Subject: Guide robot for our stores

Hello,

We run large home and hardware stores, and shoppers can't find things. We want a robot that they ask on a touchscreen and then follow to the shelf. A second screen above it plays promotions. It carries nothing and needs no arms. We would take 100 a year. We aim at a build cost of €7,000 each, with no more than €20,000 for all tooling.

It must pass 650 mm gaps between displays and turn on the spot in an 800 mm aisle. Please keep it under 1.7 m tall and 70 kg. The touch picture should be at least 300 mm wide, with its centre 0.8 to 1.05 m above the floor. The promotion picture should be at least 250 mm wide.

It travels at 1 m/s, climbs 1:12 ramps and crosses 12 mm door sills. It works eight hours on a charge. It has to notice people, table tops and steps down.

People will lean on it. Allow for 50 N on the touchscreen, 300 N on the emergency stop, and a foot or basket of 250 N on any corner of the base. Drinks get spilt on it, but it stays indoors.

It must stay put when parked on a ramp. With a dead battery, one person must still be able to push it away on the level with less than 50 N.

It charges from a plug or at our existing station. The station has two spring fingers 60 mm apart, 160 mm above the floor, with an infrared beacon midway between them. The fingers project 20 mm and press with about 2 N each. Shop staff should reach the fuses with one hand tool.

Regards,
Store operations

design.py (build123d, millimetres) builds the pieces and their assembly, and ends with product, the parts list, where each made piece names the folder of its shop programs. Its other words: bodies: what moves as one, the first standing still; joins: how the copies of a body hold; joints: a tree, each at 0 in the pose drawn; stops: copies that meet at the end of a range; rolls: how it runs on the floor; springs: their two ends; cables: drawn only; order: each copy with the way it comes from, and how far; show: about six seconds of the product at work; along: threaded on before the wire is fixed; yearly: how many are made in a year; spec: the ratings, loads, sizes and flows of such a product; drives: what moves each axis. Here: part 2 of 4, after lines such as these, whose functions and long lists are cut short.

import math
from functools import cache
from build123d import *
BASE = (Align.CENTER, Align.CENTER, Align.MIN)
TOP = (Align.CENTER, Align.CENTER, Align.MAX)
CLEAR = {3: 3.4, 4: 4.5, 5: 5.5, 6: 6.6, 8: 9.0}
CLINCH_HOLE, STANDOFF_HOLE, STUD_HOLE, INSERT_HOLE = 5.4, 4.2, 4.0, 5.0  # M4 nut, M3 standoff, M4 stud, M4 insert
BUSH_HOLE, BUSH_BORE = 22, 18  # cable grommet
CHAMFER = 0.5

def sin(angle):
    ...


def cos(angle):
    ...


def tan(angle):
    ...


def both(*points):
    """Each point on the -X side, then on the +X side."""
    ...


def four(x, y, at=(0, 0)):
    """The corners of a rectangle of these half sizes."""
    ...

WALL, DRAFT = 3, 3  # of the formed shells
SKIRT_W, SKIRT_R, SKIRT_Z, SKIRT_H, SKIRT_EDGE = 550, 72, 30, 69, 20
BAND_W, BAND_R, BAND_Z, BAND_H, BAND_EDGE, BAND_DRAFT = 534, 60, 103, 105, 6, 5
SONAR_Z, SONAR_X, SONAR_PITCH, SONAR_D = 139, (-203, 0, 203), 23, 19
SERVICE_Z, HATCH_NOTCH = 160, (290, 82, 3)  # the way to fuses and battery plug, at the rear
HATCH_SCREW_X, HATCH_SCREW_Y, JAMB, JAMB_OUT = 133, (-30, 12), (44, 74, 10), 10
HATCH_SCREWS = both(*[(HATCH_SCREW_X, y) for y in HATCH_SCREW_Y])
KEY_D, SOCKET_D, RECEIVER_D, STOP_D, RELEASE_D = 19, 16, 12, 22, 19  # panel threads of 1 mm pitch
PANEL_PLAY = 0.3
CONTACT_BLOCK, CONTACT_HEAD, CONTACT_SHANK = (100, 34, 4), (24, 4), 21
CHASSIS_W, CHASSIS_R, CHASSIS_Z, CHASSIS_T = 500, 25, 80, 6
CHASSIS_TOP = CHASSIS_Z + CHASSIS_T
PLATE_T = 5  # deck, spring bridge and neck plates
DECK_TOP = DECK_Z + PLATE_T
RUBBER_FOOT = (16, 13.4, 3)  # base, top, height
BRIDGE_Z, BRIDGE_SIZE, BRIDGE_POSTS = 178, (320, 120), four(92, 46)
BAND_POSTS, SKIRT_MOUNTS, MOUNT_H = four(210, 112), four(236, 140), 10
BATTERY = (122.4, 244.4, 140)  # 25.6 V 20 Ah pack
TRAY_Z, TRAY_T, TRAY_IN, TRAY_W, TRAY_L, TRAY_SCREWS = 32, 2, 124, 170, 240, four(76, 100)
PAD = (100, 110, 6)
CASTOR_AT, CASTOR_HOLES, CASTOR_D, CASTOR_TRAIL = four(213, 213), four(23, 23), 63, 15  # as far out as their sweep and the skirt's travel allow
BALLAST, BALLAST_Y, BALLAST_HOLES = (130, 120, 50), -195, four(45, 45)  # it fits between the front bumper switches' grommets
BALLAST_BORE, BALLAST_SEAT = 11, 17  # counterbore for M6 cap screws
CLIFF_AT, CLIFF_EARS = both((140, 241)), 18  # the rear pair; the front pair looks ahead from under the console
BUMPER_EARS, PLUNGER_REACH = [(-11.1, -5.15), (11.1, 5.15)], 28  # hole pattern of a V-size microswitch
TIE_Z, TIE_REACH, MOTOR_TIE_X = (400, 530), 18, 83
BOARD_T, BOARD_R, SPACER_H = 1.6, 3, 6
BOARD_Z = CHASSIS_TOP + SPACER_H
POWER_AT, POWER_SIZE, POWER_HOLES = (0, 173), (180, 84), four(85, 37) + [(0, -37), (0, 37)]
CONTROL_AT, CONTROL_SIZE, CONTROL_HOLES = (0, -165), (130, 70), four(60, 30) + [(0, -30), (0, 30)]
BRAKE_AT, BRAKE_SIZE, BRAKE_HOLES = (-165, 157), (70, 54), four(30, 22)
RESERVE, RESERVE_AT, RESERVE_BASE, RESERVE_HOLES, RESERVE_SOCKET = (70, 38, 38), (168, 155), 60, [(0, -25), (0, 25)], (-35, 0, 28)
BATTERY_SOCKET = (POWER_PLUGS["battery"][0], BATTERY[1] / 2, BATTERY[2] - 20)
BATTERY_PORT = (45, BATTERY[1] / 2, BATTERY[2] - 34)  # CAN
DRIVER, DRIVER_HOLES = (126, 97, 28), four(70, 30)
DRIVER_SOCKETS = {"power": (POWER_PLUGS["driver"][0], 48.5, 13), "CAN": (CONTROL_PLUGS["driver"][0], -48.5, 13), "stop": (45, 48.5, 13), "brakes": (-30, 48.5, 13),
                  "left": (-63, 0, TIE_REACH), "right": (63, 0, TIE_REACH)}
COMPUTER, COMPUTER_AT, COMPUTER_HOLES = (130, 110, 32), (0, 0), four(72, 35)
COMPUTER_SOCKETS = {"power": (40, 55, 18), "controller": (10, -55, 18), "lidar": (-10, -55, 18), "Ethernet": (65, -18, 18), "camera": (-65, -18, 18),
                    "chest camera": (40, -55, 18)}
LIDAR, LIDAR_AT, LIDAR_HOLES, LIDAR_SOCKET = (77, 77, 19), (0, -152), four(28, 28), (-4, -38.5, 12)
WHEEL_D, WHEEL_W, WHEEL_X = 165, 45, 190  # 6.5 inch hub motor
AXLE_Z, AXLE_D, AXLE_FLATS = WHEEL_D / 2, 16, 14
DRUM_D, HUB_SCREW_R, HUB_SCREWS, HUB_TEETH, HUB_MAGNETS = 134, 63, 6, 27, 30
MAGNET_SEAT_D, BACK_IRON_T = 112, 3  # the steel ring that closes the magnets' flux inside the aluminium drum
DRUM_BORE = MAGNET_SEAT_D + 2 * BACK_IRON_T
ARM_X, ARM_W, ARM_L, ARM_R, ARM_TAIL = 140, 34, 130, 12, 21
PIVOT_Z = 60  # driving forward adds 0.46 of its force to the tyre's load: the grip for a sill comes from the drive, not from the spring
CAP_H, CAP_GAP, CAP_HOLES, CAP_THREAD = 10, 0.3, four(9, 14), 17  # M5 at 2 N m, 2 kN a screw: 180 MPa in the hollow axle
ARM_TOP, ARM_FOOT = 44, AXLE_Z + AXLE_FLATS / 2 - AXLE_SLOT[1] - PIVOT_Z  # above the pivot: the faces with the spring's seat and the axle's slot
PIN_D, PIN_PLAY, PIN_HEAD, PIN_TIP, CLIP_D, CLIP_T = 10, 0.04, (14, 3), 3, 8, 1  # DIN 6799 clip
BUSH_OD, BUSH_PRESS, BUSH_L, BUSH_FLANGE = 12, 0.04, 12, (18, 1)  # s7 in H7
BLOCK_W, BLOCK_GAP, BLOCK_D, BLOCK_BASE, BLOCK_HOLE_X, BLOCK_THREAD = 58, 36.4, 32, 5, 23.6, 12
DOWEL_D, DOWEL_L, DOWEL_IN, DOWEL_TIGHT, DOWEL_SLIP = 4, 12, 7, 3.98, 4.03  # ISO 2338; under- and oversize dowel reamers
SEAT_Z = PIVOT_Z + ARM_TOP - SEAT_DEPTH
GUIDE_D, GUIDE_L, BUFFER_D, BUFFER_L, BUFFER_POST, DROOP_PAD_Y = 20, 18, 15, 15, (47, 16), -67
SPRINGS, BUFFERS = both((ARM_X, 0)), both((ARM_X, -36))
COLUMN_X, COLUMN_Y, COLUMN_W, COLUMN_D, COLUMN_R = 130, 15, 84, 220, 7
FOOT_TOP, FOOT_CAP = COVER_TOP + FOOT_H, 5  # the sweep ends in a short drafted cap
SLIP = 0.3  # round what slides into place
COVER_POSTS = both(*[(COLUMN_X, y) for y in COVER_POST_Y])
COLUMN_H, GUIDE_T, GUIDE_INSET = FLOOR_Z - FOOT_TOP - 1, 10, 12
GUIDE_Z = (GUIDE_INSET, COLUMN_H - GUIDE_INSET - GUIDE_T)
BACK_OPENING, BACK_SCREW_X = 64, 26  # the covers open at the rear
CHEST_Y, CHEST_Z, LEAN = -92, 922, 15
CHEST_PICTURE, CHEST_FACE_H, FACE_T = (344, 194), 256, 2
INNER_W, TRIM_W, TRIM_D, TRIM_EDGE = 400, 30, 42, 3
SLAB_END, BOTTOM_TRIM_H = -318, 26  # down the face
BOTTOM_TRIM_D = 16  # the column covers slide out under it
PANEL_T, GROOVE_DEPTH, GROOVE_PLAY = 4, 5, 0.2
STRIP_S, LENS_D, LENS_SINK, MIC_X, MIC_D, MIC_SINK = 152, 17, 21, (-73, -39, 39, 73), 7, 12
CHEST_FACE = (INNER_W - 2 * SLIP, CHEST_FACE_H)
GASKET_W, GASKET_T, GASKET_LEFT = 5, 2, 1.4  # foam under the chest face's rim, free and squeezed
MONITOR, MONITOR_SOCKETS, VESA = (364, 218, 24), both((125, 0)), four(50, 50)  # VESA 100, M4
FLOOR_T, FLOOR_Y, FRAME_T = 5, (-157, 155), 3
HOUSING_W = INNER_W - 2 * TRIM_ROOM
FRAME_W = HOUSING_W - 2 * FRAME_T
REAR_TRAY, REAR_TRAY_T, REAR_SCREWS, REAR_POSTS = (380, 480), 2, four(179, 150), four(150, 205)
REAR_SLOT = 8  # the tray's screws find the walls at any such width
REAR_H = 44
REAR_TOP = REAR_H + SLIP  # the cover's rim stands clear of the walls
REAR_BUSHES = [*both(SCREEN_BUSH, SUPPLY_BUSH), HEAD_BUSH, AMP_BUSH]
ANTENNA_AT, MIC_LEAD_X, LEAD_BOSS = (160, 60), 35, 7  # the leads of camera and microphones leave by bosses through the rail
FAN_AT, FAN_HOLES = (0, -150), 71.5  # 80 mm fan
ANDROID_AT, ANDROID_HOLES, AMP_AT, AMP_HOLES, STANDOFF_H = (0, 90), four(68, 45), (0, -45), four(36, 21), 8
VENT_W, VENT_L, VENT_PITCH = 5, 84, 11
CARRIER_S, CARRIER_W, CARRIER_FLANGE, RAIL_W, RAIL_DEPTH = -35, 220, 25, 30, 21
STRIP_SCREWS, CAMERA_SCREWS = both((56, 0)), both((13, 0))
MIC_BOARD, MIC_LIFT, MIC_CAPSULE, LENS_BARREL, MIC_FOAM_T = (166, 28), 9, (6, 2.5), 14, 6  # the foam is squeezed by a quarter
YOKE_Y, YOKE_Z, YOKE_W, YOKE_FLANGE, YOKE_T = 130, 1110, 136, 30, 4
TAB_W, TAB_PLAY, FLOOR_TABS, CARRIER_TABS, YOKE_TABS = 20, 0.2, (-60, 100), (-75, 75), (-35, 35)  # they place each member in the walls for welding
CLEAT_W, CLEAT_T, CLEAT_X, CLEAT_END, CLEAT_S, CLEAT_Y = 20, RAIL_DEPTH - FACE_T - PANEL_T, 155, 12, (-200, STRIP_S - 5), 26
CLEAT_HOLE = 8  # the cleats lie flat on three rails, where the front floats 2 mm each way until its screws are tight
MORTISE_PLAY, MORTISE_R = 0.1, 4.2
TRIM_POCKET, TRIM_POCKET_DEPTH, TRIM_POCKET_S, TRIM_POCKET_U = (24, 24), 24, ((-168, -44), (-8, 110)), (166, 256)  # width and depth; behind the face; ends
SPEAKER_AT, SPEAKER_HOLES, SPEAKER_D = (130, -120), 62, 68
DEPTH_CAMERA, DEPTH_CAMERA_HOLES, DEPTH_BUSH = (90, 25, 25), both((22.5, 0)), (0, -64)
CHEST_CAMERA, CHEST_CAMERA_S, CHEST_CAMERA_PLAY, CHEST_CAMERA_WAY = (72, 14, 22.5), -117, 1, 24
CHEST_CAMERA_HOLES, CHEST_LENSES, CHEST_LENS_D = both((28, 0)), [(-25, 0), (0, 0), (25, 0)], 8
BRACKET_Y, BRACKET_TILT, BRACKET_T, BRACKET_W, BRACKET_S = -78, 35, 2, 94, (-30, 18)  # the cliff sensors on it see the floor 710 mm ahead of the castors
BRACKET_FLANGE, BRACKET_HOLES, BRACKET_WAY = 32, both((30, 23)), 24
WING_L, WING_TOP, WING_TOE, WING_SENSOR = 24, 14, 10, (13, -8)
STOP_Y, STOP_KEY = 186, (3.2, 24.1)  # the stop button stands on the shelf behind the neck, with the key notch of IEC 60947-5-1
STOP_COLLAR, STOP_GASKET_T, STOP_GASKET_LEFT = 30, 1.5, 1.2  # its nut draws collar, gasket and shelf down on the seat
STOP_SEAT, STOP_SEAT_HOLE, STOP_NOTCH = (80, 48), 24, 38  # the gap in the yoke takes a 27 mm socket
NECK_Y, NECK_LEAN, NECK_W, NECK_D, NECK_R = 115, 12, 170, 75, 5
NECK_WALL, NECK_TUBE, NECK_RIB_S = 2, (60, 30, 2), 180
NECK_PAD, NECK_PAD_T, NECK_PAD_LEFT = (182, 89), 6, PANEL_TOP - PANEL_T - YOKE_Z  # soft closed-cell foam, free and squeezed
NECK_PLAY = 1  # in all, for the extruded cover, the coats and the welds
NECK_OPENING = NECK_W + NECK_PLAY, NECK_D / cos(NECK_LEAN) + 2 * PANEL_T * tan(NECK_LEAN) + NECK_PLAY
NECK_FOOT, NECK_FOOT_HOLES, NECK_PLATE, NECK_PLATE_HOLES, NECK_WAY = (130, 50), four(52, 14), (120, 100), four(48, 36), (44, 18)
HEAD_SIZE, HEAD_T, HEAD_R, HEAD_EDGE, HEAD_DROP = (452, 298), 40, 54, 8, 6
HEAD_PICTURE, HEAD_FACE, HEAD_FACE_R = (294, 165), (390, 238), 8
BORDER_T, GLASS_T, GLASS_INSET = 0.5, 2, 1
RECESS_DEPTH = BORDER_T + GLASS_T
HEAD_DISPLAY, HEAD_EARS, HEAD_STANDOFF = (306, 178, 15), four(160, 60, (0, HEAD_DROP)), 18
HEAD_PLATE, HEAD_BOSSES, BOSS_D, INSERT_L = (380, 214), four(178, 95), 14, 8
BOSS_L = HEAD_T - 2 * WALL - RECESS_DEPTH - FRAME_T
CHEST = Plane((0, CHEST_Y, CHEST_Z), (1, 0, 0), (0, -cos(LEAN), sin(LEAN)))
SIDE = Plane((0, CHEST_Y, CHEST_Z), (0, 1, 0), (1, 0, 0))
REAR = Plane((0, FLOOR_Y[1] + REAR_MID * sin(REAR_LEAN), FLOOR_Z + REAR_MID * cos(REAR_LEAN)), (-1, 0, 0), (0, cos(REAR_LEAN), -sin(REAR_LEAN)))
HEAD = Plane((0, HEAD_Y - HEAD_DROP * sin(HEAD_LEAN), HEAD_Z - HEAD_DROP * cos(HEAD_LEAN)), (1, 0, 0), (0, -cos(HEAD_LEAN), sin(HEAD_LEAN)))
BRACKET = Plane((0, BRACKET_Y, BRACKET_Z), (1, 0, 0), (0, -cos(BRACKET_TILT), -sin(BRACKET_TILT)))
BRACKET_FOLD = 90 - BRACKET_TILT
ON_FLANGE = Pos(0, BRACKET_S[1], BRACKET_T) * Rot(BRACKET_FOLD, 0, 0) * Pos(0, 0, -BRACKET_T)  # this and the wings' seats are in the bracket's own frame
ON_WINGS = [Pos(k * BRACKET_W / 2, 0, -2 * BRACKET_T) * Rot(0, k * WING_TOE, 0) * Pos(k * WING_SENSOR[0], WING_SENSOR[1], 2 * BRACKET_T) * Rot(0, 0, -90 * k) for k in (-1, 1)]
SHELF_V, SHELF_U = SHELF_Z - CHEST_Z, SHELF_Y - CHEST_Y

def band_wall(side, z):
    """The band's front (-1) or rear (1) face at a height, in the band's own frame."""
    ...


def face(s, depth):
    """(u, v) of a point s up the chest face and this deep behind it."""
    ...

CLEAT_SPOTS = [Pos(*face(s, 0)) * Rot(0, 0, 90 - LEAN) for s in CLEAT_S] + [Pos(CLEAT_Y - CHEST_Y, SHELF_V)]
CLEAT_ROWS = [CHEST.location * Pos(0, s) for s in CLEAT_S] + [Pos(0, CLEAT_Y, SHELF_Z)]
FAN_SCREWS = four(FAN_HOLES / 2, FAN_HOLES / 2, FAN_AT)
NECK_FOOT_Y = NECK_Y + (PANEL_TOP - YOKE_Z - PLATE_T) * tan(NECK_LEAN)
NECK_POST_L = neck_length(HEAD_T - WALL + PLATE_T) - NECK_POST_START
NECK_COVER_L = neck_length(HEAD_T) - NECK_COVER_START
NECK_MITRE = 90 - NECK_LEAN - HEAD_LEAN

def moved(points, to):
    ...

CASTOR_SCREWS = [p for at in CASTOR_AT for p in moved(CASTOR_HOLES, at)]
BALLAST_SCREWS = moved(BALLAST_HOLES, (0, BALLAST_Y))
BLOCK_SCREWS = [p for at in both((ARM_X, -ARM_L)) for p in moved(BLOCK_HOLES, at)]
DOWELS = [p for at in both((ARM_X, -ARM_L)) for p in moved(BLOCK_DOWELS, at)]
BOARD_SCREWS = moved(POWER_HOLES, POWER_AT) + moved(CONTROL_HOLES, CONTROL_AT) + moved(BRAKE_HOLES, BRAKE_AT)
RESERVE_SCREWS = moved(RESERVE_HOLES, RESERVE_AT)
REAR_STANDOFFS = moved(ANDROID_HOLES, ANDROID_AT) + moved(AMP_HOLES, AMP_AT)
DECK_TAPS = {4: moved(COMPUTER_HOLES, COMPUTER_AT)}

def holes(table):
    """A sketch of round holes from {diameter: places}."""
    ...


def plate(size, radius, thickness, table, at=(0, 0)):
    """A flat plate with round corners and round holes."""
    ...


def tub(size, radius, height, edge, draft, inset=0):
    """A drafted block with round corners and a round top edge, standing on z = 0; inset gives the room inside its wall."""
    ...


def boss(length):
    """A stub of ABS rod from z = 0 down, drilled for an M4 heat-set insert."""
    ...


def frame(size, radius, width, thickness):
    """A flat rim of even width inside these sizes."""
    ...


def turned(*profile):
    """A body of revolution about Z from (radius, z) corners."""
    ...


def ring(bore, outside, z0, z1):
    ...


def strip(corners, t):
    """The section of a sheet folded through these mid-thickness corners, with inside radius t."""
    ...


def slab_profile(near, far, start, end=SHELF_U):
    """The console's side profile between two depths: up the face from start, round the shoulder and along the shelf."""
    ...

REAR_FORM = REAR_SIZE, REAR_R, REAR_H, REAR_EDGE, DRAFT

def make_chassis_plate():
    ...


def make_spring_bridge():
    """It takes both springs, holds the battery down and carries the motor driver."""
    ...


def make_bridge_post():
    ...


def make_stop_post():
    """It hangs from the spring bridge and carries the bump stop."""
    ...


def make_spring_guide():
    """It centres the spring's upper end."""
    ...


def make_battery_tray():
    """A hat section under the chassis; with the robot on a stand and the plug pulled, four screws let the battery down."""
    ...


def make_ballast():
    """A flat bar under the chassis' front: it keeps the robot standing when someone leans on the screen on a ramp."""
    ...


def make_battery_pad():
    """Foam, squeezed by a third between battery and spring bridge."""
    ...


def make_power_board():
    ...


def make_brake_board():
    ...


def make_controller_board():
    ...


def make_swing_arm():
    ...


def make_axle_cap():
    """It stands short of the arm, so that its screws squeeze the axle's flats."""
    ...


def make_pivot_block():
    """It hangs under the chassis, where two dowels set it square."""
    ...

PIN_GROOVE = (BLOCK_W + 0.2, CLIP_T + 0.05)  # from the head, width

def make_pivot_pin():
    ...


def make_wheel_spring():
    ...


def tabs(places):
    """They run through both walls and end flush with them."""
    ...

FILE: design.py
def channel(width, flange, t, table, tab_places):
    """A folded member between the walls: its web's outside is z = 0, its flanges point down."""
    y = (width - t) / 2
    with BuildPart() as part:
        with BuildSketch(Plane.YZ):
            add(strip([(-y, -flange), (-y, -t / 2), (y, -t / 2), (y, -flange)], t))
        extrude(amount=FRAME_W / 2, both=True)
        extrude(tabs(tab_places), -t)
        extrude(holes(table), -t, mode=Mode.SUBTRACT)
    return part.part


CHEST_CAMERA_SCREWS = moved(CHEST_CAMERA_HOLES, (0, CHEST_CAMERA_S))
CARRIER_HOLES = {CLEAR[4]: VESA, 60: MONITOR_SOCKETS, CLEAR[3]: CHEST_CAMERA_SCREWS, CHEST_CAMERA_WAY: [(0, CHEST_CAMERA_S)]}
CARRIER = CARRIER_W, CARRIER_FLANGE, FRAME_T, {d: moved(places, (0, -CARRIER_S)) for d, places in CARRIER_HOLES.items()}, CARRIER_TABS
YOKE = YOKE_W, YOKE_FLANGE, YOKE_T, {CLEAR[5]: moved(NECK_FOOT_HOLES, (0, NECK_FOOT_Y - YOKE_Y)), 36: [(0, NECK_FOOT_Y - YOKE_Y)]}, YOKE_TABS


def make_screen_carrier():
    return channel(*CARRIER)


def stop_notch():
    """The gap in the yoke's web and rear flange, for the stop button's nut."""
    with BuildSketch() as sketch:
        with Locations((0, STOP_Y - YOKE_Y)):
            Circle(STOP_NOTCH / 2)
            Rectangle(STOP_NOTCH, 2 * YOKE_FLANGE, align=(Align.CENTER, Align.MIN))
    return sketch.sketch


def stop_hole():
    d = STOP_D + PANEL_PLAY
    with BuildSketch() as sketch:
        Circle(d / 2)
        Rectangle(STOP_KEY[0], STOP_KEY[1] - d / 2, align=(Align.CENTER, Align.MAX))
    return sketch.sketch


def make_neck_yoke():
    with BuildPart() as part:
        add(channel(*YOKE))
        extrude(stop_notch(), -YOKE_FLANGE, mode=Mode.SUBTRACT)
    return part.part


def make_stop_seat():
    """Welded along its sides over the yoke's gap, on a stepped plug. The shelf lies on it, so that a blow on the stop button goes into the frame."""
    return plate(STOP_SEAT, 4, YOKE_T, {STOP_SEAT_HOLE: [(0, 0)]})


def rail(cleat, table):
    """A flat member between the walls, under a pair of cleats that lie this far from its middle."""
    with BuildPart() as part:
        with BuildSketch():
            Rectangle(FRAME_W, RAIL_W)
            add(tabs([cleat]))
            add(holes({CLEAT_HOLE: both((CLEAT_X, cleat)), **table}), mode=Mode.SUBTRACT)
        extrude(amount=FRAME_T)
    return part.part


def make_sensor_rail():
    return rail(CLEAT_S[1] - STRIP_S, {CLEAR[3]: STRIP_SCREWS + CAMERA_SCREWS, 12: [(0, 0), (MIC_LEAD_X, 0)]})


def make_cleat_rail():
    return rail(0, {})


BRACKET_WEB_HOLES = {CLEAR[3]: DEPTH_CAMERA_HOLES, BRACKET_WAY: [(0, 0)]}
WING_TAPS = [wing * Pos(*at) for wing in ON_WINGS for at in both((CLIFF_EARS, 0))]


def make_sensor_bracket():
    """Under the console's floor: it tilts the depth camera down, and its wings aim a cliff sensor ahead of each front castor. Its face is z = 0."""
    t, (low, high) = BRACKET_T, BRACKET_S
    fold, toe = (1.5 * t * tan(angle / 2) for angle in (BRACKET_FOLD, WING_TOE))
    flange, wing, root = BRACKET_FLANGE + fold, WING_L + toe, BRACKET_W / 2 + toe
    tip = (root + wing * cos(WING_TOE), -t / 2 - wing * sin(WING_TOE))
    with BuildPart() as part:
        with BuildSketch(Plane.YZ):
            add(strip([(low, -t / 2), (high + fold, -t / 2), (high + fold + flange * cos(BRACKET_FOLD), flange * sin(BRACKET_FOLD) - t / 2)], t))
        extrude(amount=BRACKET_W / 2, both=True)
        with BuildSketch(Plane.XZ.offset(-WING_TOP)):
            add(strip([(-tip[0], tip[1]), (-root, -t / 2), (root, -t / 2), tip], t))
        extrude(amount=WING_TOP - low)
        extrude(holes(BRACKET_WEB_HOLES), -t, mode=Mode.SUBTRACT)
        for d, places in ((CLEAR[4], [ON_FLANGE * Pos(*at) for at in BRACKET_HOLES]), (3, WING_TAPS)):
            with Locations(*places):
                Cylinder(d / 2, t, align=TOP, mode=Mode.SUBTRACT)
    return part.part


def make_board_tray():
    table = {CLEAR[4]: REAR_POSTS, STANDOFF_HOLE: REAR_STANDOFFS, CLINCH_HOLE: FAN_SCREWS, 76: [FAN_AT], BUSH_HOLE: REAR_BUSHES}
    with BuildPart() as part:
        add(plate(REAR_TRAY, 20, REAR_TRAY_T, table))
        with BuildSketch(), Locations(*REAR_SCREWS):
            SlotOverall(REAR_SLOT, CLEAR[4])
        extrude(amount=REAR_TRAY_T, mode=Mode.SUBTRACT)
    return part.part


# ================================================================ console covers
PANEL_W, PANEL_END = INNER_W + 2 * GROOVE_DEPTH, SLAB_END + BOTTOM_TRIM_H - GROOVE_DEPTH
MONITOR_WINDOW = (MONITOR[0] + 2, MONITOR[1] + 2)


def monitor_window():
    """With a bay for the chest camera in its lower edge; the chest face covers both."""
    width, height = (side + 2 * CHEST_CAMERA_PLAY for side in CHEST_CAMERA[:2])
    with BuildSketch() as sketch:
        RectangleRounded(*MONITOR_WINDOW, 3)
        with Locations((0, CHEST_CAMERA_S - height / 2)):
            RectangleRounded(width, 2 * height, 2, align=(Align.CENTER, Align.MIN))
    return sketch.sketch


def make_console_panel():
    """One sheet from the blank lower panel over the shoulder to the shelf; its edges are cemented into the trims' grooves."""
    front = Plane((0, 0, 0), CHEST.x_dir, CHEST.z_dir).offset(-FACE_T)
    with BuildPart() as part:
        with BuildSketch(Plane.YZ):
            add(slab_profile(FACE_T, FACE_T + PANEL_T, PANEL_END))
        extrude(amount=PANEL_W / 2, both=True)
        with BuildSketch(front):
            add(monitor_window())
        extrude(amount=-2 * PANEL_T, mode=Mode.SUBTRACT)
        with Locations(front), Locations((0, STRIP_S)):
            CounterSinkHole(LENS_D / 2, LENS_SINK / 2, 2 * PANEL_T, 90)
        with Locations(front), Locations(*[(x, STRIP_S) for x in MIC_X]):
            CounterSinkHole(MIC_D / 2, MIC_SINK / 2, 2 * PANEL_T, 90)
        with BuildSketch(Plane.XY.offset(SHELF_V)):
            with Locations((0, NECK_Y - CHEST_Y)):
                RectangleRounded(*NECK_OPENING, NECK_R)
            with Locations((0, STOP_Y - CHEST_Y)):
                add(stop_hole())
        extrude(amount=-2 * PANEL_T, mode=Mode.SUBTRACT)
    return part.part


CLEAT_L, CLEAT_INSERT = PANEL_W / 2 - CLEAT_X + CLEAT_END, {INSERT_HOLE: [(0, 0)]}


def make_panel_cleat():
    """Cemented flat behind the panel, with its end in a mortise of the trim. A screw from behind the rail goes into its insert, so that the front comes off as one."""
    return plate((CLEAT_L, CLEAT_W), 1, CLEAT_T, CLEAT_INSERT, (CLEAT_L / 2 - CLEAT_END, 0))


def make_sensor_gasket():
    """Foam between microphone board and panel: it leads each hole to its capsule, and shuts the gap round the lens."""
    return plate(MIC_BOARD, 3, MIC_FOAM_T, {MIC_SINK - 3: [(x, 0) for x in MIC_X], LENS_BARREL + 0.5: [(0, 0)]})


def trim_outline():
    with BuildSketch() as sketch:
        add(slab_profile(0, TRIM_D, SLAB_END))
        fillet([v for v in sketch.vertices() if v.Y < -200 or v.X > SHELF_U - 1], TRIM_EDGE + 1)
    return sketch.sketch


def trim_groove():
    with BuildSketch() as sketch:
        add(slab_profile(FACE_T - GROOVE_PLAY, FACE_T + PANEL_T + GROOVE_PLAY, PANEL_END - 3, SHELF_U + 8))
        fillet([v for v in sketch.vertices() if v.Y < -200 or v.X > SHELF_U], 2)
    return sketch.sketch


def trim_mortises():
    """They open off the groove and place the cleats; their round corners lie clear of them."""
    near = FACE_T - GROOVE_PLAY
    with BuildSketch() as sketch:
        with Locations(*CLEAT_SPOTS), Locations((0, -near)):
            RectangleRounded(CLEAT_W + 2 * MORTISE_PLAY, RAIL_DEPTH + MORTISE_R - near, MORTISE_R, align=(Align.CENTER, Align.MAX))
    return sketch.sketch


def trim_pockets():
    """They lighten the trim, on the hidden side."""
    spans = [[face(s, TRIM_POCKET_DEPTH) for s in ends] for ends in TRIM_POCKET_S] + [[(u, SHELF_V - TRIM_POCKET_DEPTH) for u in TRIM_POCKET_U]]
    with BuildSketch() as sketch:
        for a, b in spans:
            SlotCenterPoint(((a[0] + b[0]) / 2, (a[1] + b[1]) / 2), b, TRIM_POCKET[0])
    return sketch.sketch


def make_right_trim():
    """Its inner side is z = 0."""
    with BuildPart() as part:
        extrude(trim_outline(), TRIM_W, dir=(0, 0, 1))
        fillet(part.faces().sort_by(Axis.Z)[-1].edges(), TRIM_EDGE)
        for recess in (trim_groove(), trim_mortises()):
            extrude(recess, GROOVE_DEPTH + GROOVE_PLAY, dir=(0, 0, 1), mode=Mode.SUBTRACT)
        extrude(trim_pockets(), TRIM_POCKET[1], dir=(0, 0, 1), mode=Mode.SUBTRACT)
    return part.part


def make_left_trim():
    with BuildPart() as part:
        add(mirror(make_right_trim(), Plane.XY, mode=Mode.PRIVATE))
    return part.part


def make_bottom_trim():
    """Its top is z = 0 and its front y = 0."""
    with BuildPart() as part:
        Box(INNER_W, BOTTOM_TRIM_D, BOTTOM_TRIM_H, align=(Align.CENTER, Align.MIN, Align.MAX))
        fillet(part.edges().filter_by(Axis.X).group_by(Axis.Z)[0], TRIM_EDGE + 1)
        with Locations((0, FACE_T + PANEL_T / 2, 0)):
            Box(INNER_W, PANEL_T + 2 * GROOVE_PLAY, GROOVE_DEPTH + GROOVE_PLAY, align=TOP, mode=Mode.SUBTRACT)
    return part.part


def screen_face(size, radius, thickness, picture, rise=0):
    """A black border round a screen's picture."""
    with BuildPart() as part:
        with BuildSketch():
            RectangleRounded(*size, radius)
            with Locations((0, rise)):
                Rectangle(*picture, mode=Mode.SUBTRACT)
        extrude(amount=thickness)
    return part.part


def make_chest_face():
    """Black acrylic of the grade that passes infrared, so that the chest camera needs no window."""
    return screen_face(CHEST_FACE, 1, FACE_T, CHEST_PICTURE)


def make_screen_gasket():
    """Foam under the chest face's rim: it takes up the difference in depth between monitor and panel, and parts the chest camera's projector from its lenses."""
    with BuildPart() as part:
        add(frame([side - 1 for side in CHEST_FACE], 1, GASKET_W, GASKET_T))
        with BuildSketch(), Locations((0, CHEST_CAMERA_S)):
            Rectangle(*CHEST_CAMERA[:2])
            add(holes({CHEST_LENS_D: CHEST_LENSES}), mode=Mode.SUBTRACT)
        extrude(amount=GASKET_T)
    return part.part


def rear_vents():
    with BuildSketch() as sketch:
        with Locations(FAN_AT, (0, ANDROID_AT[1] + 60)), GridLocations(1, VENT_PITCH, 1, 7):
            SlotOverall(VENT_L, VENT_W)
    return sketch.sketch


def make_rear_cover():
    with BuildPart() as part:
        add(tub(*REAR_FORM))
        add(tub(*REAR_FORM, WALL), mode=Mode.SUBTRACT)
        with BuildSketch():
            add(rear_vents())
            add(holes({CLEAR[4]: REAR_POSTS}))
        extrude(amount=REAR_H, mode=Mode.SUBTRACT)
    return part.part


# ================================================================ neck and head
def neck_tube(w, d, t, r, length):
    """Rectangular tube along Z, mitred to the yoke and to the head."""
    with BuildPart() as part:
        with BuildSketch(Plane.XY.offset(-d)):
            RectangleRounded(w, d, r)
            RectangleRounded(w - 2 * t, d - 2 * t, r - t, mode=Mode.SUBTRACT)
        extrude(amount=length + 2 * d)
        split(bisect_by=Plane((0, 0, 0), z_dir=(0, sin(NECK_LEAN), cos(NECK_LEAN))), keep=Keep.TOP)
        split(bisect_by=Plane((0, 0, length), z_dir=(0, -sin(NECK_MITRE), cos(NECK_MITRE))), keep=Keep.BOTTOM)
    return part.part


NECK_POST = *NECK_TUBE, 2 * NECK_TUBE[2], NECK_POST_L
NECK_COVER = NECK_W, NECK_D, NECK_WALL, NECK_R, NECK_COVER_L


def make_neck_post():
    return neck_tube(*NECK_POST)


def neck_end(size, screws):
    """An end plate of the neck post: tapped M5, with a way for the head's cables."""
    with BuildPart() as part:
        with BuildSketch():
            RectangleRounded(*size, 6)
            SlotOverall(*NECK_WAY, mode=Mode.SUBTRACT)
            add(holes({5: screws}), mode=Mode.SUBTRACT)
        extrude(amount=PLATE_T)
    return part.part


def make_neck_foot():
    return neck_end(NECK_FOOT, NECK_FOOT_HOLES)


def make_neck_plate():
    return neck_end(NECK_PLATE, NECK_PLATE_HOLES)


def make_neck_rib():
    """Welded round the post; the neck cover slides over it."""
    with BuildPart() as part:
        with BuildSketch():
            RectangleRounded(NECK_W - 2 * NECK_WALL - NECK_PLAY, NECK_D - 2 * NECK_WALL - NECK_PLAY, NECK_R)
            with Locations((SLIP, SLIP)):  # pushed against two faces for welding
                RectangleRounded(NECK_TUBE[0] + 2 * SLIP, NECK_TUBE[1] + 2 * SLIP, NECK_TUBE[2], mode=Mode.SUBTRACT)
            add(holes({36: both((56, 0))}), mode=Mode.SUBTRACT)
        extrude(amount=FRAME_T)
    return part.part


def make_neck_pad():
    """A foam frame on the yoke: it holds the neck cover against the head, and seals the gap round it, as cover and shelf both press on it."""
    with BuildPart() as part:
        with BuildSketch():
            RectangleRounded(*NECK_PAD, 8)
            RectangleRounded(NECK_W - 12, NECK_D - 12, 4, mode=Mode.SUBTRACT)
        extrude(amount=NECK_PAD_T)
    return part.part


def make_neck_cover():
    """It stands in the shelf's opening; the rib steadies it, and the head's back closes its top."""
    return neck_tube(*NECK_COVER)


HEAD_RECESS = (HEAD_FACE[0] + 1, HEAD_FACE[1] + 1)
RECESS_SLOPE = 40  # the recess's edge is a slope
HEAD_WINDOW = (HEAD_DISPLAY[0] + 2, HEAD_DISPLAY[1] + 2)


def head_form(inset=0):
    """The head's outer body, with the recess for its glass; inset gives the room inside."""
    with BuildPart() as part:
        add(tub(HEAD_SIZE, HEAD_R, HEAD_T, HEAD_EDGE, DRAFT, inset))
        wider = inset * tan(RECESS_SLOPE / 2)
        with BuildSketch(Plane.XY.offset(HEAD_T - RECESS_DEPTH - inset)):
            RectangleRounded(HEAD_RECESS[0] + 2 * wider, HEAD_RECESS[1] + 2 * wider, HEAD_FACE_R + 0.5 + wider)
        extrude(amount=RECESS_DEPTH + 1, taper=RECESS_SLOPE - 90, mode=Mode.SUBTRACT)
    return part.part


def head_window():
    with BuildSketch() as sketch:
        with Locations((0, HEAD_DROP)):
            RectangleRounded(*HEAD_WINDOW, 4)
    return sketch.sketch


def make_head_shell():
    with BuildPart() as part:
        add(head_form())
        add(head_form(WALL), mode=Mode.SUBTRACT)
        extrude(head_window(), HEAD_T, mode=Mode.SUBTRACT)
    return part.part


def make_head_face():
    """An overlay, laminated to the glass: it hides the display's frame and covers the glass's edge."""
    return screen_face(HEAD_FACE, HEAD_FACE_R, BORDER_T, HEAD_PICTURE, HEAD_DROP)


def make_head_glass():
    """One pane over the display, taped all round into the recess."""
    return plate([side - 2 * GLASS_INSET for side in HEAD_FACE], HEAD_FACE_R - GLASS_INSET, GLASS_T, {})


def make_head_boss():
    """Bonded behind the shell's face."""
    return boss(BOSS_L)


def make_head_plate():
    table = {CLEAR[4]: HEAD_BOSSES, CLEAR[5]: NECK_PLATE_HOLES, STANDOFF_HOLE: HEAD_EARS, 48: [(0, 0)], 90: both((125, 0))}  # the large pair lies behind the back's vents
    return plate(HEAD_PLATE, 10, FRAME_T, table)


def make_head_back():
    gap = WALL + 0.6
    with BuildPart() as part:
        with BuildSketch():
            RectangleRounded(HEAD_SIZE[0] - 2 * gap, HEAD_SIZE[1] - 2 * gap, HEAD_R - gap)
            RectangleRounded(NECK_PLATE[0] + 1, NECK_PLATE[1] + 1, 6, mode=Mode.SUBTRACT)
            add(holes({CLEAR[4]: HEAD_BOSSES}), mode=Mode.SUBTRACT)
            with Locations(*both((125, 0))), GridLocations(1, VENT_PITCH, 1, 7):
                SlotOverall(VENT_L - 24, VENT_W, mode=Mode.SUBTRACT)
        extrude(amount=WALL)
    return part.part


# ================================================================ bought: hub motor, Z outward from the wheel's middle
AXLE_SHOULDER = ARM_X + ARM_W / 2 - WHEEL_X
AXLE_END = AXLE_SHOULDER - ARM_W - 2
HUB_SIDE, HUB_PLATE_T = WHEEL_W / 2, 3.5
HUB_HOLES = [(HUB_SCREW_R * cos(360 * k / HUB_SCREWS), HUB_SCREW_R * sin(360 * k / HUB_SCREWS)) for k in range(HUB_SCREWS)]


def make_hub_stator():
    """Hollow axle with two flats, spider and toothed lamination stack."""
    with BuildPart() as part:
        add(turned((4, AXLE_END), (AXLE_D / 2, AXLE_END), (AXLE_D / 2, AXLE_SHOULDER), (8.5, AXLE_SHOULDER), (8.5, -12), (10.5, -12), (10.5, -11), (38, -11),
                   (38, 11), (32, 11), (32, -7), (8.4, -7), (8.4, 11), (6, 11), (6, 19), (0, 19), (0, -8), (4, -8)))
        with Locations(*[(0, k * (AXLE_FLATS / 2 + 2), AXLE_SHOULDER) for k in (-1, 1)]):
            Box(AXLE_D, 4, ARM_W + 2, align=TOP, mode=Mode.SUBTRACT)
        with BuildSketch(), PolarLocations(0, HUB_TEETH):
            Polygon((37, -2), (51, -2), (51, -5), (53, -5), (53, 5), (51, 5), (51, 2), (37, 2), align=None)
        extrude(amount=11, both=True)
    return part.part


def make_hub_winding():
    with BuildPart() as part:
        with PolarLocations(45, HUB_TEETH):
            Box(11, 8.6, 29)
            Box(11, 4, 22, mode=Mode.SUBTRACT)
        add(ring(77, 82, -15.5, -13))
    return part.part


def make_hub_encoder():
    """Board with three Hall sensors and the encoder's read head."""
    with BuildPart() as part:
        add(ring(44, 74, -12.6, -11))
        with Locations((0, 0, -12.6)), PolarLocations(32, 4, 0, 160):
            Box(5, 4, 2, align=TOP)
    return part.part


def make_hub_brake():
    """Coil, springs, armature and back plate, on the stator's web; the springs grip the disc whenever the coil is dead."""
    return turned((10.5, -7), (31, -7), (31, 10.5), (19, 10.5), (19, 9.1), (28, 9.1), (28, 6.9), (10.5, 6.9))


def make_hub_brake_disc():
    """It is splined to the drum's boss; drawn released."""
    return turned((14, 7), (27, 7), (27, 9), (18, 9), (18, 11), (14, 11))


def make_hub_magnets():
    """N38SH magnets, bonded into their back iron."""
    with BuildPart() as part:
        add(ring(MAGNET_SEAT_D, DRUM_BORE, -12, 12))
        with PolarLocations(55, HUB_MAGNETS):
            Box(2.6, 10.4, 24)
    return part.part


def make_hub_drum():
    rim, bore = HUB_PLATE_T - HUB_SIDE, DRUM_BORE / 2
    with BuildPart() as part:
        add(turned((bore, rim), (DRUM_D / 2, rim), (DRUM_D / 2, HUB_SIDE), (0, HUB_SIDE), (0, 20), (12, 20), (12, 19), (14, 19), (14, 11), (18, 11), (18, 19.5), (bore, 19.5)))
        with Locations((0, 0, 18)), PolarLocations(38, 8):
            Box(44, 3, 4)
        with Locations(*[(x, y, rim) for x, y in HUB_HOLES]):
            Cylinder(2, 9, align=BASE, mode=Mode.SUBTRACT)
    return part.part


def make_hub_side_plate():
    rim, bore = HUB_PLATE_T - HUB_SIDE, DRUM_BORE / 2
    with BuildPart() as part:
        add(turned((14, -24), (19, -24), (19, -HUB_SIDE), (DRUM_D / 2, -HUB_SIDE), (DRUM_D / 2, rim), (bore, rim), (bore, rim + 2), (bore - 3, rim + 2), (bore - 3, rim), (19, rim), (19, -12), (15, -12), (15, -19), (14, -19)))
        extrude(holes({CLEAR[4]: HUB_HOLES}), -HUB_SIDE, mode=Mode.SUBTRACT)
    return part.part


def make_hub_inner_bearing():
    return ring(17, 30, -19, -12)  # 6903-2RS


def make_hub_outer_bearing():
    return ring(12, 28, 11, 19)  # 6001-2RS

def make_hub_seal():
    return turned((8.1, -23.5), (14, -23.5), (14, -19.5), (12.5, -19.5), (12.5, -22), (10, -22), (8.1, -20.5))  # its lip is drawn into the axle


def make_tyre():
    with BuildPart() as part:
        add(ring(DRUM_D, WHEEL_D, -HUB_SIDE, HUB_SIDE))
        fillet(part.edges().filter_by(GeomType.CIRCLE).sort_by(SortBy.RADIUS)[-2:], 8)
        for z in (-8, 6):
            add(ring(WHEEL_D - 4, WHEEL_D + 2, z, z + 2), mode=Mode.SUBTRACT)
    return part.part


# ================================================================ bought: castor, from its mounting face down
CASTOR_AXLE = CASTOR_D / 2 - CHASSIS_Z


def make_castor_plate():
    with BuildPart() as part:
        add(plate((60, 60), 6, -3, {CLEAR[6]: CASTOR_HOLES}))
        add(turned((0, -3), (23, -3), (23, -9), (5, -9), (5, -13.1), (9, -13.1), (9, -15), (0, -15)))  # ball race and king pin
    return part.part


def make_castor_fork():
    with BuildPart() as part:
        add(ring(10.1, 46, -13, -9.05))
        with BuildSketch(Plane.YZ.offset(14), Plane.YZ.offset(-16.5)):
            Polygon((-15, -12), (CASTOR_TRAIL - 9, CASTOR_AXLE - 8), (CASTOR_TRAIL + 9, CASTOR_AXLE - 8), (CASTOR_TRAIL + 9, CASTOR_AXLE + 8), (15, -12), align=None)
        extrude(amount=2.5)
        with Locations((0, CASTOR_TRAIL, CASTOR_AXLE)):
            Cylinder(4, 34, rotation=(0, 90, 0))
    return part.part


def make_castor_wheel():
    with BuildPart() as part:
        add(ring(8.1, CASTOR_D, -12.5, 12.5))
        fillet(part.edges().filter_by(GeomType.CIRCLE).sort_by(SortBy.RADIUS)[-2:], 4)
        add(ring(8.1, 16, -13.8, 13.8))
    return part.part


# ================================================================ bought: electrics
def socket():
    """A keyed shroud on z = 0."""
    with BuildPart() as part:
        Box(15, 12, 6, align=BASE)
        Box(12, 9, 6, align=BASE, mode=Mode.SUBTRACT)
        with Locations((5, 4)):
            Box(3, 2, 6, align=BASE)
    return part.part


def unit(size, radius, threads=(), d=3, depth=6, sockets=()):
    """A cased unit on z = 0, with tapped holes in its underside and sockets in its sides."""
    with BuildPart() as part:
        with BuildSketch():
            RectangleRounded(*size[:2], radius)
        extrude(amount=size[2])
        if threads:
            extrude(holes({d: threads}), depth, mode=Mode.SUBTRACT)
        for x, y, z in sockets:
            out = (x, 0, 0) if abs(x) == size[0] / 2 else (0, y, 0)
            with Locations(Plane((x, y, z), (-out[1], out[0], 0), out)):
                add(socket())
    return part.part


def flanged_unit(size, flange, screws, fins, sockets):
    """A finned case on a 3 mm base with four M4 holes."""
    with BuildPart() as part:
        add(plate((flange, size[1]), 4, 3, {CLEAR[4]: screws}))
        add(unit(size, 4, sockets=sockets.values()))
        with Locations((0, 0, size[2])), GridLocations(1, 8, 1, fins):
            Box(size[0], 4, 4, align=TOP, mode=Mode.SUBTRACT)
    return part.part


def module(size, screws, parts):
    """A bought circuit board with its larger parts and sockets, each (x, y, length, width, height)."""
    with BuildPart() as part:
        add(plate(size, 3, BOARD_T, {3.2: screws}))
        for x, y, *block in parts:
            with Locations((x, y, BOARD_T)):
                Box(*block, align=BASE)
    return part.part


def make_battery():
    with BuildPart() as part:
        Box(*BATTERY, align=BASE)
        fillet(part.edges(), 5)
        with Locations(BATTERY_SOCKET):  # XT60 socket
            Box(18, 8, 10, mode=Mode.SUBTRACT)
        with Locations(BATTERY_PORT):
            Box(12, 8, 7, mode=Mode.SUBTRACT)
    return part.part


def make_reserve_pack():
    with BuildPart() as part:
        add(plate((RESERVE[0], RESERVE_BASE), 4, 3, {CLEAR[4]: RESERVE_HOLES}))
        add(unit(RESERVE, 4, sockets=[RESERVE_SOCKET]))
    return part.part


def make_motor_driver():
    return flanged_unit(DRIVER, 150, DRIVER_HOLES, 10, DRIVER_SOCKETS)


def make_navigation_computer():
    return flanged_unit(COMPUTER, 156, COMPUTER_HOLES, 12, COMPUTER_SOCKETS)


def make_display_computer():
    return module((146, 100), ANDROID_HOLES, [(0, 0, 40, 40, 14), (-65, 0, 14, 60, 14), (65, 0, 14, 60, 14), (0, 44, 90, 10, 8), (0, -44, 90, 10, 8)])


def make_amplifier():
    return module((80, 50), AMP_HOLES, [(0, 0, 30, 24, 14), (-34, 0, 10, 20, 10), (34, 0, 10, 20, 10), (0, 20, 30, 8, 8)])


def make_lidar():
    """It hangs under the deck; the narrow waist is its window."""
    with BuildPart() as part:
        add(unit(LIDAR, 12, LIDAR_HOLES, sockets=[LIDAR_SOCKET]))
        add(turned((0, 19), (35, 19), (33, 25), (33, 36), (34, 37), (32, 39), (0, 39)))
    return part.part


def make_sonar():
    """Two transducers in rubber sleeves on one board; z = 0 is the band's outside."""
    with BuildPart() as part:
        with Locations(*both((SONAR_PITCH / 2, 0))):
            add(turned((0, -14), (SONAR_D / 2 - 0.05, -14), (SONAR_D / 2 - 0.05, 0), (7.5, 0), (7.5, -3), (0, -3)))
        with Locations((0, 0, -14)):
            Box(45, 21, BOARD_T, align=TOP)
            Box(12, 6, 8, align=TOP)
    return part.part


def make_cliff_sensor():
    with BuildPart() as part:
        add(plate((44, 13), 3, 2, {CLEAR[3]: both((CLIFF_EARS, 0))}))
        Box(28, 13, 13, align=BASE)
        with Locations(*[(x, y, 13) for x, y in both((8, 0))]):
            Cylinder(4, 2, mode=Mode.SUBTRACT)
    return part.part


def make_bumper_switch():
    """Its plunger points to +Y and stands 1.5 mm short of the skirt, which trips it 1 mm later."""
    with BuildPart() as part:
        add(plate((28, 16), 2, 10, {3.1: BUMPER_EARS}))
        with Locations(Plane.XZ.offset(-PLUNGER_REACH) * Pos(0, 5)):
            Cylinder(3, PLUNGER_REACH - 7, align=BASE)
    return part.part


def make_chest_monitor():
    with BuildPart() as part:
        add(unit(MONITOR, 3, VESA, 4, 8))
        with Locations(*[Pos(*at) * Rot(180, 0, 0) for at in MONITOR_SOCKETS]):
            add(socket())
    return part.part


def make_head_display():
    """The panel stands on z = 0 with its ears; its driver box hangs behind it."""
    with BuildPart() as part:
        add(unit(HEAD_DISPLAY, 3))
        with BuildSketch():
            with Locations(*moved(HEAD_EARS, (0, -HEAD_DROP))):
                RectangleRounded(18, 14, 3)
                Circle(CLEAR[3] / 2, mode=Mode.SUBTRACT)
        extrude(amount=1.5)
        with Locations((0, 55, 0)):
            Box(150, 56, 11, align=TOP)
    return part.part


def make_microphone_array():
    """Four capsules on one board, with two tapped feet."""
    with BuildPart() as part:
        with Locations((0, 0, MIC_LIFT)):
            add(plate(MIC_BOARD, 3, BOARD_T, {LENS_D + 2: [(0, 0)]}))
            with Locations(*[(x, 0) for x in MIC_X]):
                Cylinder(MIC_CAPSULE[0] / 2, BOARD_T + MIC_CAPSULE[1], align=BASE)
        with Locations(*STRIP_SCREWS):
            Cylinder(3.5, MIC_LIFT, align=BASE)
            Cylinder(1.5, MIC_LIFT - 1, align=BASE, mode=Mode.SUBTRACT)
        with Locations((MIC_LEAD_X, 0, -LEAD_BOSS)):
            Cylinder(4.5, MIC_LIFT + LEAD_BOSS, align=BASE)
    return part.part


def make_face_camera():
    front = RAIL_DEPTH - FACE_T
    with BuildPart() as part:
        add(unit((34, 24, 7), 2, CAMERA_SCREWS))
        Cylinder(4.5, LEAD_BOSS, align=TOP)
        add(turned((0, 7), (LENS_BARREL / 2, 7), (LENS_BARREL / 2, front), (6, front), (5, front - 1), (0, front - 1)))
    return part.part


def make_depth_camera():
    """It looks along Z; its socket and two M3 are in its back."""
    with BuildPart() as part:
        add(unit(DEPTH_CAMERA, 4, DEPTH_CAMERA_HOLES))
        with Locations(Rot(180, 0, 0)):
            add(socket())
        with Locations(*[(x, 0, DEPTH_CAMERA[2]) for x in (-28, -8, 10, 28)]):
            Cylinder(5, 2, mode=Mode.SUBTRACT)
    return part.part


def make_chest_camera():
    """Two infrared lenses with their projector between them; its socket and two M3 are in its back."""
    with BuildPart() as part:
        add(unit(CHEST_CAMERA, 2, CHEST_CAMERA_HOLES))
        with Locations(Rot(180, 0, 0)):
            add(socket())
        with Locations(*[(x, y, CHEST_CAMERA[2]) for x, y in CHEST_LENSES]):
            Cylinder(3, 1, mode=Mode.SUBTRACT)
    return part.part


def make_speaker():
    with BuildPart() as part:
        add(plate((78, 78), 10, 2, {CLEAR[4]: four(SPEAKER_HOLES / 2, SPEAKER_HOLES / 2)}))
        add(turned((0, 2), (36, 2), (22, 20), (26, 20), (26, 36), (0, 36)))
        add(turned((0, 0), (SPEAKER_D / 2, 0), (10, 14), (0, 10)), mode=Mode.SUBTRACT)
    return part.part


def make_fan():
    with BuildPart() as part:
        add(plate((80, 80), 4, 25, {CLEAR[4]: four(FAN_HOLES / 2, FAN_HOLES / 2), 76: [(0, 0)]}))
        Cylinder(16, 23, align=BASE)
        with PolarLocations(27, 4, 45):
            Box(26, 4, 2, align=BASE)
        with Locations((0, 0, 13)), PolarLocations(25, 7):
            Box(22, 18, 1.2, rotation=(50, 0, 0))
    return part.part


def make_antenna():
    return unit((18, 90, 1), 2)


def panel_part(d, length, *head):
    """A switch or socket on a threaded barrel; z = 0 is the panel's face."""
    return turned((0, -length), (d / 2 - 1, -length), (d / 2 - 1, -16), (d / 2, -16), (d / 2, 0), *head)


def make_stop_button():
    with BuildPart() as part:
        add(panel_part(STOP_D, 45, (STOP_COLLAR / 2, 0), (STOP_COLLAR / 2, 8), (10, 10), (10, 17), (20, 17), (20, 23), (14, 28), (0, 29)))
        Box(STOP_KEY[0] - 0.2, STOP_D / 2 + 1.7, 4, align=(Align.CENTER, Align.MAX, Align.MAX))  # its key
    return part.part


def make_stop_gasket():
    with BuildPart() as part:
        with BuildSketch():
            Circle(STOP_COLLAR / 2)
            add(stop_hole(), mode=Mode.SUBTRACT)
        extrude(amount=STOP_GASKET_T)
    return part.part


def make_key_switch():
    return panel_part(KEY_D, 32, (11.5, 0), (10.5, 4), (6, 4), (6, 3), (0, 3))


def make_release_button():
    return panel_part(RELEASE_D, 32, (11, 0), (10, 2), (8, 2), (8, 1.5), (0, 1.5))


def make_charge_socket():
    return panel_part(SOCKET_D, 22, (10, 0), (10, 5), (6.5, 5), (6.5, -4), (0, -4))


def make_dock_receiver():
    return panel_part(RECEIVER_D, 26, (8, 0), (8, 1.5), (5, 3), (0, 3))


# ================================================================ bought: standard parts
@cache
def screw(kind, d, length):
    """ISO 4762 cap or ISO 7380 button screw; the head bears on z = 0."""
    key = {3: 2.5, 4: 3, 5: 4, 6: 5, 8: 6}[d] * (1 if kind == "cap" else 0.8)
    r, h = {"cap": ({3: 5.5, 4: 7, 5: 8.5, 6: 10, 8: 13}[d] / 2, d), "button": (min(0.95 * d, 5.25), 0.55 * d)}[kind]
    crown = [(r, 0.9 * h), (0.9 * r, h)] if kind == "cap" else [(r, 0.15 * h), (0.85 * r, 0.55 * h), (0.5 * r, h)]
    with BuildPart() as part:
        add(turned((0, -length), (0.38 * d, -length), (d / 2, 0.1 * d - length), (d / 2, 0), (r, 0), *crown, (0, h)))
        with BuildSketch(Plane.XY.offset(h)):
            RegularPolygon(key / 2, 6, major_radius=False)
        extrude(amount=-0.55 * h, mode=Mode.SUBTRACT)
    return part.part


@cache
def nut(d, flats, height):
    with BuildPart() as part:
        with BuildSketch():
            RegularPolygon(flats / 2, 6, major_radius=False)
            Circle(d / 2, mode=Mode.SUBTRACT)
        extrude(amount=height)
    return part.part


def make_clinch_nut():
    return turned((2, -0.9), (CLINCH_HOLE / 2, -0.9), (CLINCH_HOLE / 2, 0), (3.95, 0), (3.95, 2), (2, 2))


def make_speaker_stud():
    return turned((0, 0), (2, 0), (2, 11.5), (1.55, 12), (0, 12))


def make_pivot_bush():
    (flange, t), r = BUSH_FLANGE, (BUSH_OD + BUSH_PRESS) / 2
    return turned((PIN_D / 2, t), (flange / 2, t), (flange / 2, 0), (r, 0), (r, t - BUSH_L + CHAMFER), (r - 0.3, t - BUSH_L), (PIN_D / 2, t - BUSH_L))


def make_pin_clip():
    with BuildPart() as part:
        add(ring(CLIP_D, 16, 0, CLIP_T))
        with Locations((8, 0)):
            Box(16, 6.5, 4, mode=Mode.SUBTRACT)
    return part.part


def make_bump_stop():
    return turned((0, 10), (2, 10), (2, 0), (BUFFER_D / 2, 0), (BUFFER_D / 2, -BUFFER_L), (0, -BUFFER_L))


def rubber_foot():
    base, top, h = RUBBER_FOOT
    return turned((0, 0), (base / 2, 0), (top / 2, -h), (0, -h))


def make_block_dowel():
    r = DOWEL_D / 2
    return turned((0, 0), (r - 0.4, 0), (r, 0.4), (r, DOWEL_L - 0.4), (r - 0.4, DOWEL_L), (0, DOWEL_L))


def make_skirt_mount():
    return turned((0, -CHASSIS_T), (2, -CHASSIS_T), (2, 0), (5, 0), (5, MOUNT_H), (2, MOUNT_H), (2, MOUNT_H - 5), (0, MOUNT_H - 5))


def grommet(t):
    """Its lip snaps behind a plate of this thickness."""
    bore, neck = BUSH_BORE / 2, BUSH_HOLE / 2
    return turned((bore, 1.5), (neck + 1.5, 1.5), (neck + 1.5, 0), (neck, 0), (neck, -t), (neck + 0.7, -t), (neck - 0.6, -t - 2), (bore, -t - 2))


def cable_tie(bore):
    """A self-adhesive stand-off mount on z = 0, with its tie round a bundle that runs along Y."""
    with BuildPart() as part:
        Box(20, 12, 2, align=BASE)
        Box(5, 5, TIE_REACH, align=BASE)
        with Locations(Pos(0, 0, TIE_REACH) * Rot(90, 0, 0)):
            Cylinder(bore / 2 + 1, 3.5)
            Cylinder(bore / 2, 5, mode=Mode.SUBTRACT)
    return part.part


# ================================================================ places
FLIP = Rot(180, 0, 0)
SIDES = (-1, 1)
WHEELS = [Plane((k * WHEEL_X, 0, AXLE_Z), (0, k, 0), (k, 0, 0)).location for k in SIDES]
PIVOTS = [Pos(k * ARM_X, -ARM_L, PIVOT_Z) for k in SIDES]
PINS = [Plane((k * (ARM_X + BLOCK_W / 2), -ARM_L, PIVOT_Z), (0, 0, 1), (k, 0, 0)).location for k in SIDES]
CAPS = [Pos(k * ARM_X, 0, PIVOT_Z + ARM_FOOT - CAP_GAP - CAP_H) for k in SIDES]
BAND_FRONT = Pos(0, 0, BAND_Z) * band_wall(-1, SONAR_Z).location
ON_HATCH = Pos(0, 0, BAND_Z) * band_wall(1, SERVICE_Z).location
BEHIND_BLOCK = -WALL - CONTACT_BLOCK[2]
JAMBS = [ON_HATCH * Pos(-HATCH_SCREW_X, 0, -WALL) * Rot(0, 180, 0), ON_HATCH * Pos(HATCH_SCREW_X, 0, -WALL - JAMB[2])]
ON_CHEST, ON_SIDE, ON_REAR, ON_HEAD, ON_BRACKET = CHEST.location, SIDE.location, REAR.location, HEAD.location, BRACKET.location
ON_WALLS, ON_TRIMS = ([ON_SIDE * Pos(0, 0, k * width / 2) for k in SIDES] for width in (HOUSING_W, INNER_W))
FRONT_CLIFFS = [ON_BRACKET * wing for wing in ON_WINGS]
HEAD_PLATE_Z = WALL - HEAD_T
WASHER, TRIM_WASHER, M4_WASHER = (6.4, 18, 1.6), (4.3, 16, 1.5), (4.3, 9, 0.8)  # ISO 7093 M6, a fender washer, ISO 7089 M4
M6_NUT = (6, 10, 5.2)


def up(points, z, on=Pos()):
    """Places with their Z along the frame's: a screw's head is on top."""
    return [on * Pos(x, y, z) for x, y in points]


def down(points, z, on=Pos()):
    """Places turned over: a screw's head is underneath."""
    return [on * Pos(x, y, z) * FLIP for x, y in points]


def inside_walls(points, depth):
    """Places on both console walls, with their Z toward the middle."""
    return up(points, depth, ON_WALLS[0]) + down(points, -depth, ON_WALLS[1])


def put(piece, places):
    return [place * piece for place in places]


def on_washers(places):
    return [place * Pos(0, 0, M4_WASHER[2]) for place in places]


SKIRT_SEATS, BAND_SEATS = up(SKIRT_MOUNTS, SKIRT_Z + SKIRT_H), up(BAND_POSTS, BAND_Z + BAND_H)
COVER_SEATS, REAR_SEATS, HEAD_SEATS = up(COVER_POSTS, FOOT_TOP), up(REAR_POSTS, REAR_TOP, ON_REAR), down(HEAD_BOSSES, -HEAD_T, ON_HEAD)
HATCH_SEATS = up(HATCH_SCREWS, 0, ON_HATCH)
CLEATS = [row * Rot(0, 0, 90 - 90 * k) * Pos(CLEAT_X, 0, -RAIL_DEPTH) for k in SIDES for row in CLEAT_ROWS]
TRIM_SEATS = [cleat * Pos(0, 0, -FRAME_T) * FLIP for cleat in CLEATS]
COLUMNS = up(both((COLUMN_X, COLUMN_Y)), FOOT_TOP + SLIP / 2)
GUIDES = [column * Pos(0, 0, z) for column in COLUMNS for z in GUIDE_Z]
COLUMN_INSERTS = [guide * Pos(x, COLUMN_D / 2 - WALL, GUIDE_T / 2) * Rot(-90, 0, 0) for guide in GUIDES for x in (-BACK_SCREW_X, BACK_SCREW_X)]
COLUMN_SEATS = [insert * Pos(0, 0, WALL) for insert in COLUMN_INSERTS]


if __name__ == "__main__":
    m3_short, m3_long, m4, m8 = screw("cap", 3, 8), screw("cap", 3, 16), screw("button", 4, 12), screw("cap", 8, 20)
    insert = ring(4, INSERT_HOLE, -INSERT_L, 0)
    assembly = Compound(children=[
        Pos(0, 0, CHASSIS_Z) * make_chassis_plate(),  # Chassis plate-1
        *put(make_castor_plate(), up(CASTOR_AT, CHASSIS_Z)),  # Castor plate
        *put(make_castor_fork(), up(CASTOR_AT, CHASSIS_Z)),  # Castor fork
        *put(make_castor_wheel(), [p * Pos(0, CASTOR_TRAIL) * Rot(0, 90, 0) for p in up(CASTOR_AT, CASTOR_D / 2)]),  # Castor wheel
        *put(screw("button", 6, 10), down(CASTOR_SCREWS, CHASSIS_Z - 3)),  # Castor screw
        Pos(0, BALLAST_Y, CHASSIS_Z - BALLAST[2]) * make_ballast(),  # Ballast-1
        *put(screw("cap", 6, 40), down(BALLAST_SCREWS, CHASSIS_Z - BALLAST[2] + BALLAST_SEAT)),  # Ballast screw
        *put(make_pivot_block(), [p * FLIP for p in PIVOTS]),  # Pivot block
        *put(make_block_dowel(), up(DOWELS, CHASSIS_Z - DOWEL_IN)),  # Block dowel
        *put(screw("cap", 5, 16), up(BLOCK_SCREWS, CHASSIS_TOP)),  # Block screw
        *put(make_swing_arm(), PIVOTS),  # Swing arm
        *put(make_pivot_bush(), [p * Pos(k * ARM_W / 2, 0) * Rot(0, 90 * k, 0) for p in PIVOTS for k in SIDES]),  # Pivot bush
        *put(make_pivot_pin(), PINS),  # Pivot pin
        *put(make_pin_clip(), [p * Pos(0, 0, -PIN_GROOVE[0] - CLIP_T) for p in PINS]),  # Pin clip
        *put(make_axle_cap(), CAPS),  # Axle cap
        *put(screw("cap", 5, 25), [p for cap in CAPS for p in down(CAP_HOLES, 0, cap)]),  # Cap screw
        *put(make_hub_stator(), WHEELS),  # Hub stator
        *put(make_hub_winding(), WHEELS),  # Hub winding
        *put(make_hub_encoder(), WHEELS),  # Hub encoder
        *put(make_hub_brake(), WHEELS),  # Hub brake
        *put(make_hub_brake_disc(), WHEELS),  # Hub brake disc
        *put(make_hub_magnets(), WHEELS),  # Hub magnets
        *put(make_hub_drum(), WHEELS),  # Hub drum
        *put(make_hub_side_plate(), WHEELS),  # Hub side plate
        *put(make_hub_inner_bearing(), WHEELS),  # Hub inner bearing
        *put(make_hub_outer_bearing(), WHEELS),  # Hub outer bearing
        *put(make_hub_seal(), WHEELS),  # Hub seal
        *put(make_tyre(), WHEELS),  # Tyre
        *put(screw("button", 4, 10), [p for wheel in WHEELS for p in down(HUB_HOLES, -HUB_SIDE, wheel)]),  # Hub screw
        *put(make_wheel_spring(), up(SPRINGS, SEAT_Z)),  # Wheel spring
        *put(make_spring_guide(), up(SPRINGS, BRIDGE_Z)),  # Spring guide
        *put(make_stop_post(), up(BUFFERS, BRIDGE_Z - BUFFER_POST[0])),  # Stop post
        *put(make_bump_stop(), up(BUFFERS, BRIDGE_Z - BUFFER_POST[0])),  # Bump stop
        *put(screw("cap", 4, 16), up(SPRINGS + BUFFERS, BRIDGE_Z + PLATE_T)),  # Guide screw
        *put(rubber_foot(), down(both((ARM_X, DROOP_PAD_Y)), CHASSIS_TOP)),  # Droop pad
        *put(make_bridge_post(), up(BRIDGE_POSTS, CHASSIS_TOP)),  # Bridge post
        Pos(0, 0, BRIDGE_Z) * make_spring_bridge(),  # Spring bridge-1
        *put(screw("cap", 6, 16), down(BRIDGE_POSTS, CHASSIS_Z) + up(BRIDGE_POSTS, BRIDGE_Z + PLATE_T)),  # Bridge screw
        Pos(0, 0, BRIDGE_Z - PAD[2]) * make_battery_pad(),  # Battery pad-1
        Pos(0, 0, TRAY_Z + TRAY_T) * make_battery(),  # Battery-1
        Pos(0, 0, TRAY_Z) * make_battery_tray(),  # Battery tray-1
        *put(screw("cap", 5, 8), down(TRAY_SCREWS, CHASSIS_Z - TRAY_T)),  # Tray screw
        Pos(0, 0, BRIDGE_Z + PLATE_T) * make_motor_driver(),  # Motor driver-1
        *put(screw("button", 4, 8), up(DRIVER_HOLES, BRIDGE_Z + PLATE_T + 3) + up(DECK_TAPS[4], DECK_TOP + 3) + up(RESERVE_SCREWS, CHASSIS_TOP + 3)),  # Unit screw
        *put(ring(3.2, 6, 0, SPACER_H), up(BOARD_SCREWS, CHASSIS_TOP)),  # Board spacer
        Pos(*POWER_AT, BOARD_Z) * make_power_board(),  # Power board-1
        Pos(*CONTROL_AT, BOARD_Z) * make_controller_board(),  # Controller board-1
        Pos(*BRAKE_AT, BOARD_Z) * make_brake_board(),  # Brake board-1
        Pos(*RESERVE_AT, CHASSIS_TOP) * make_reserve_pack(),  # Reserve pack-1
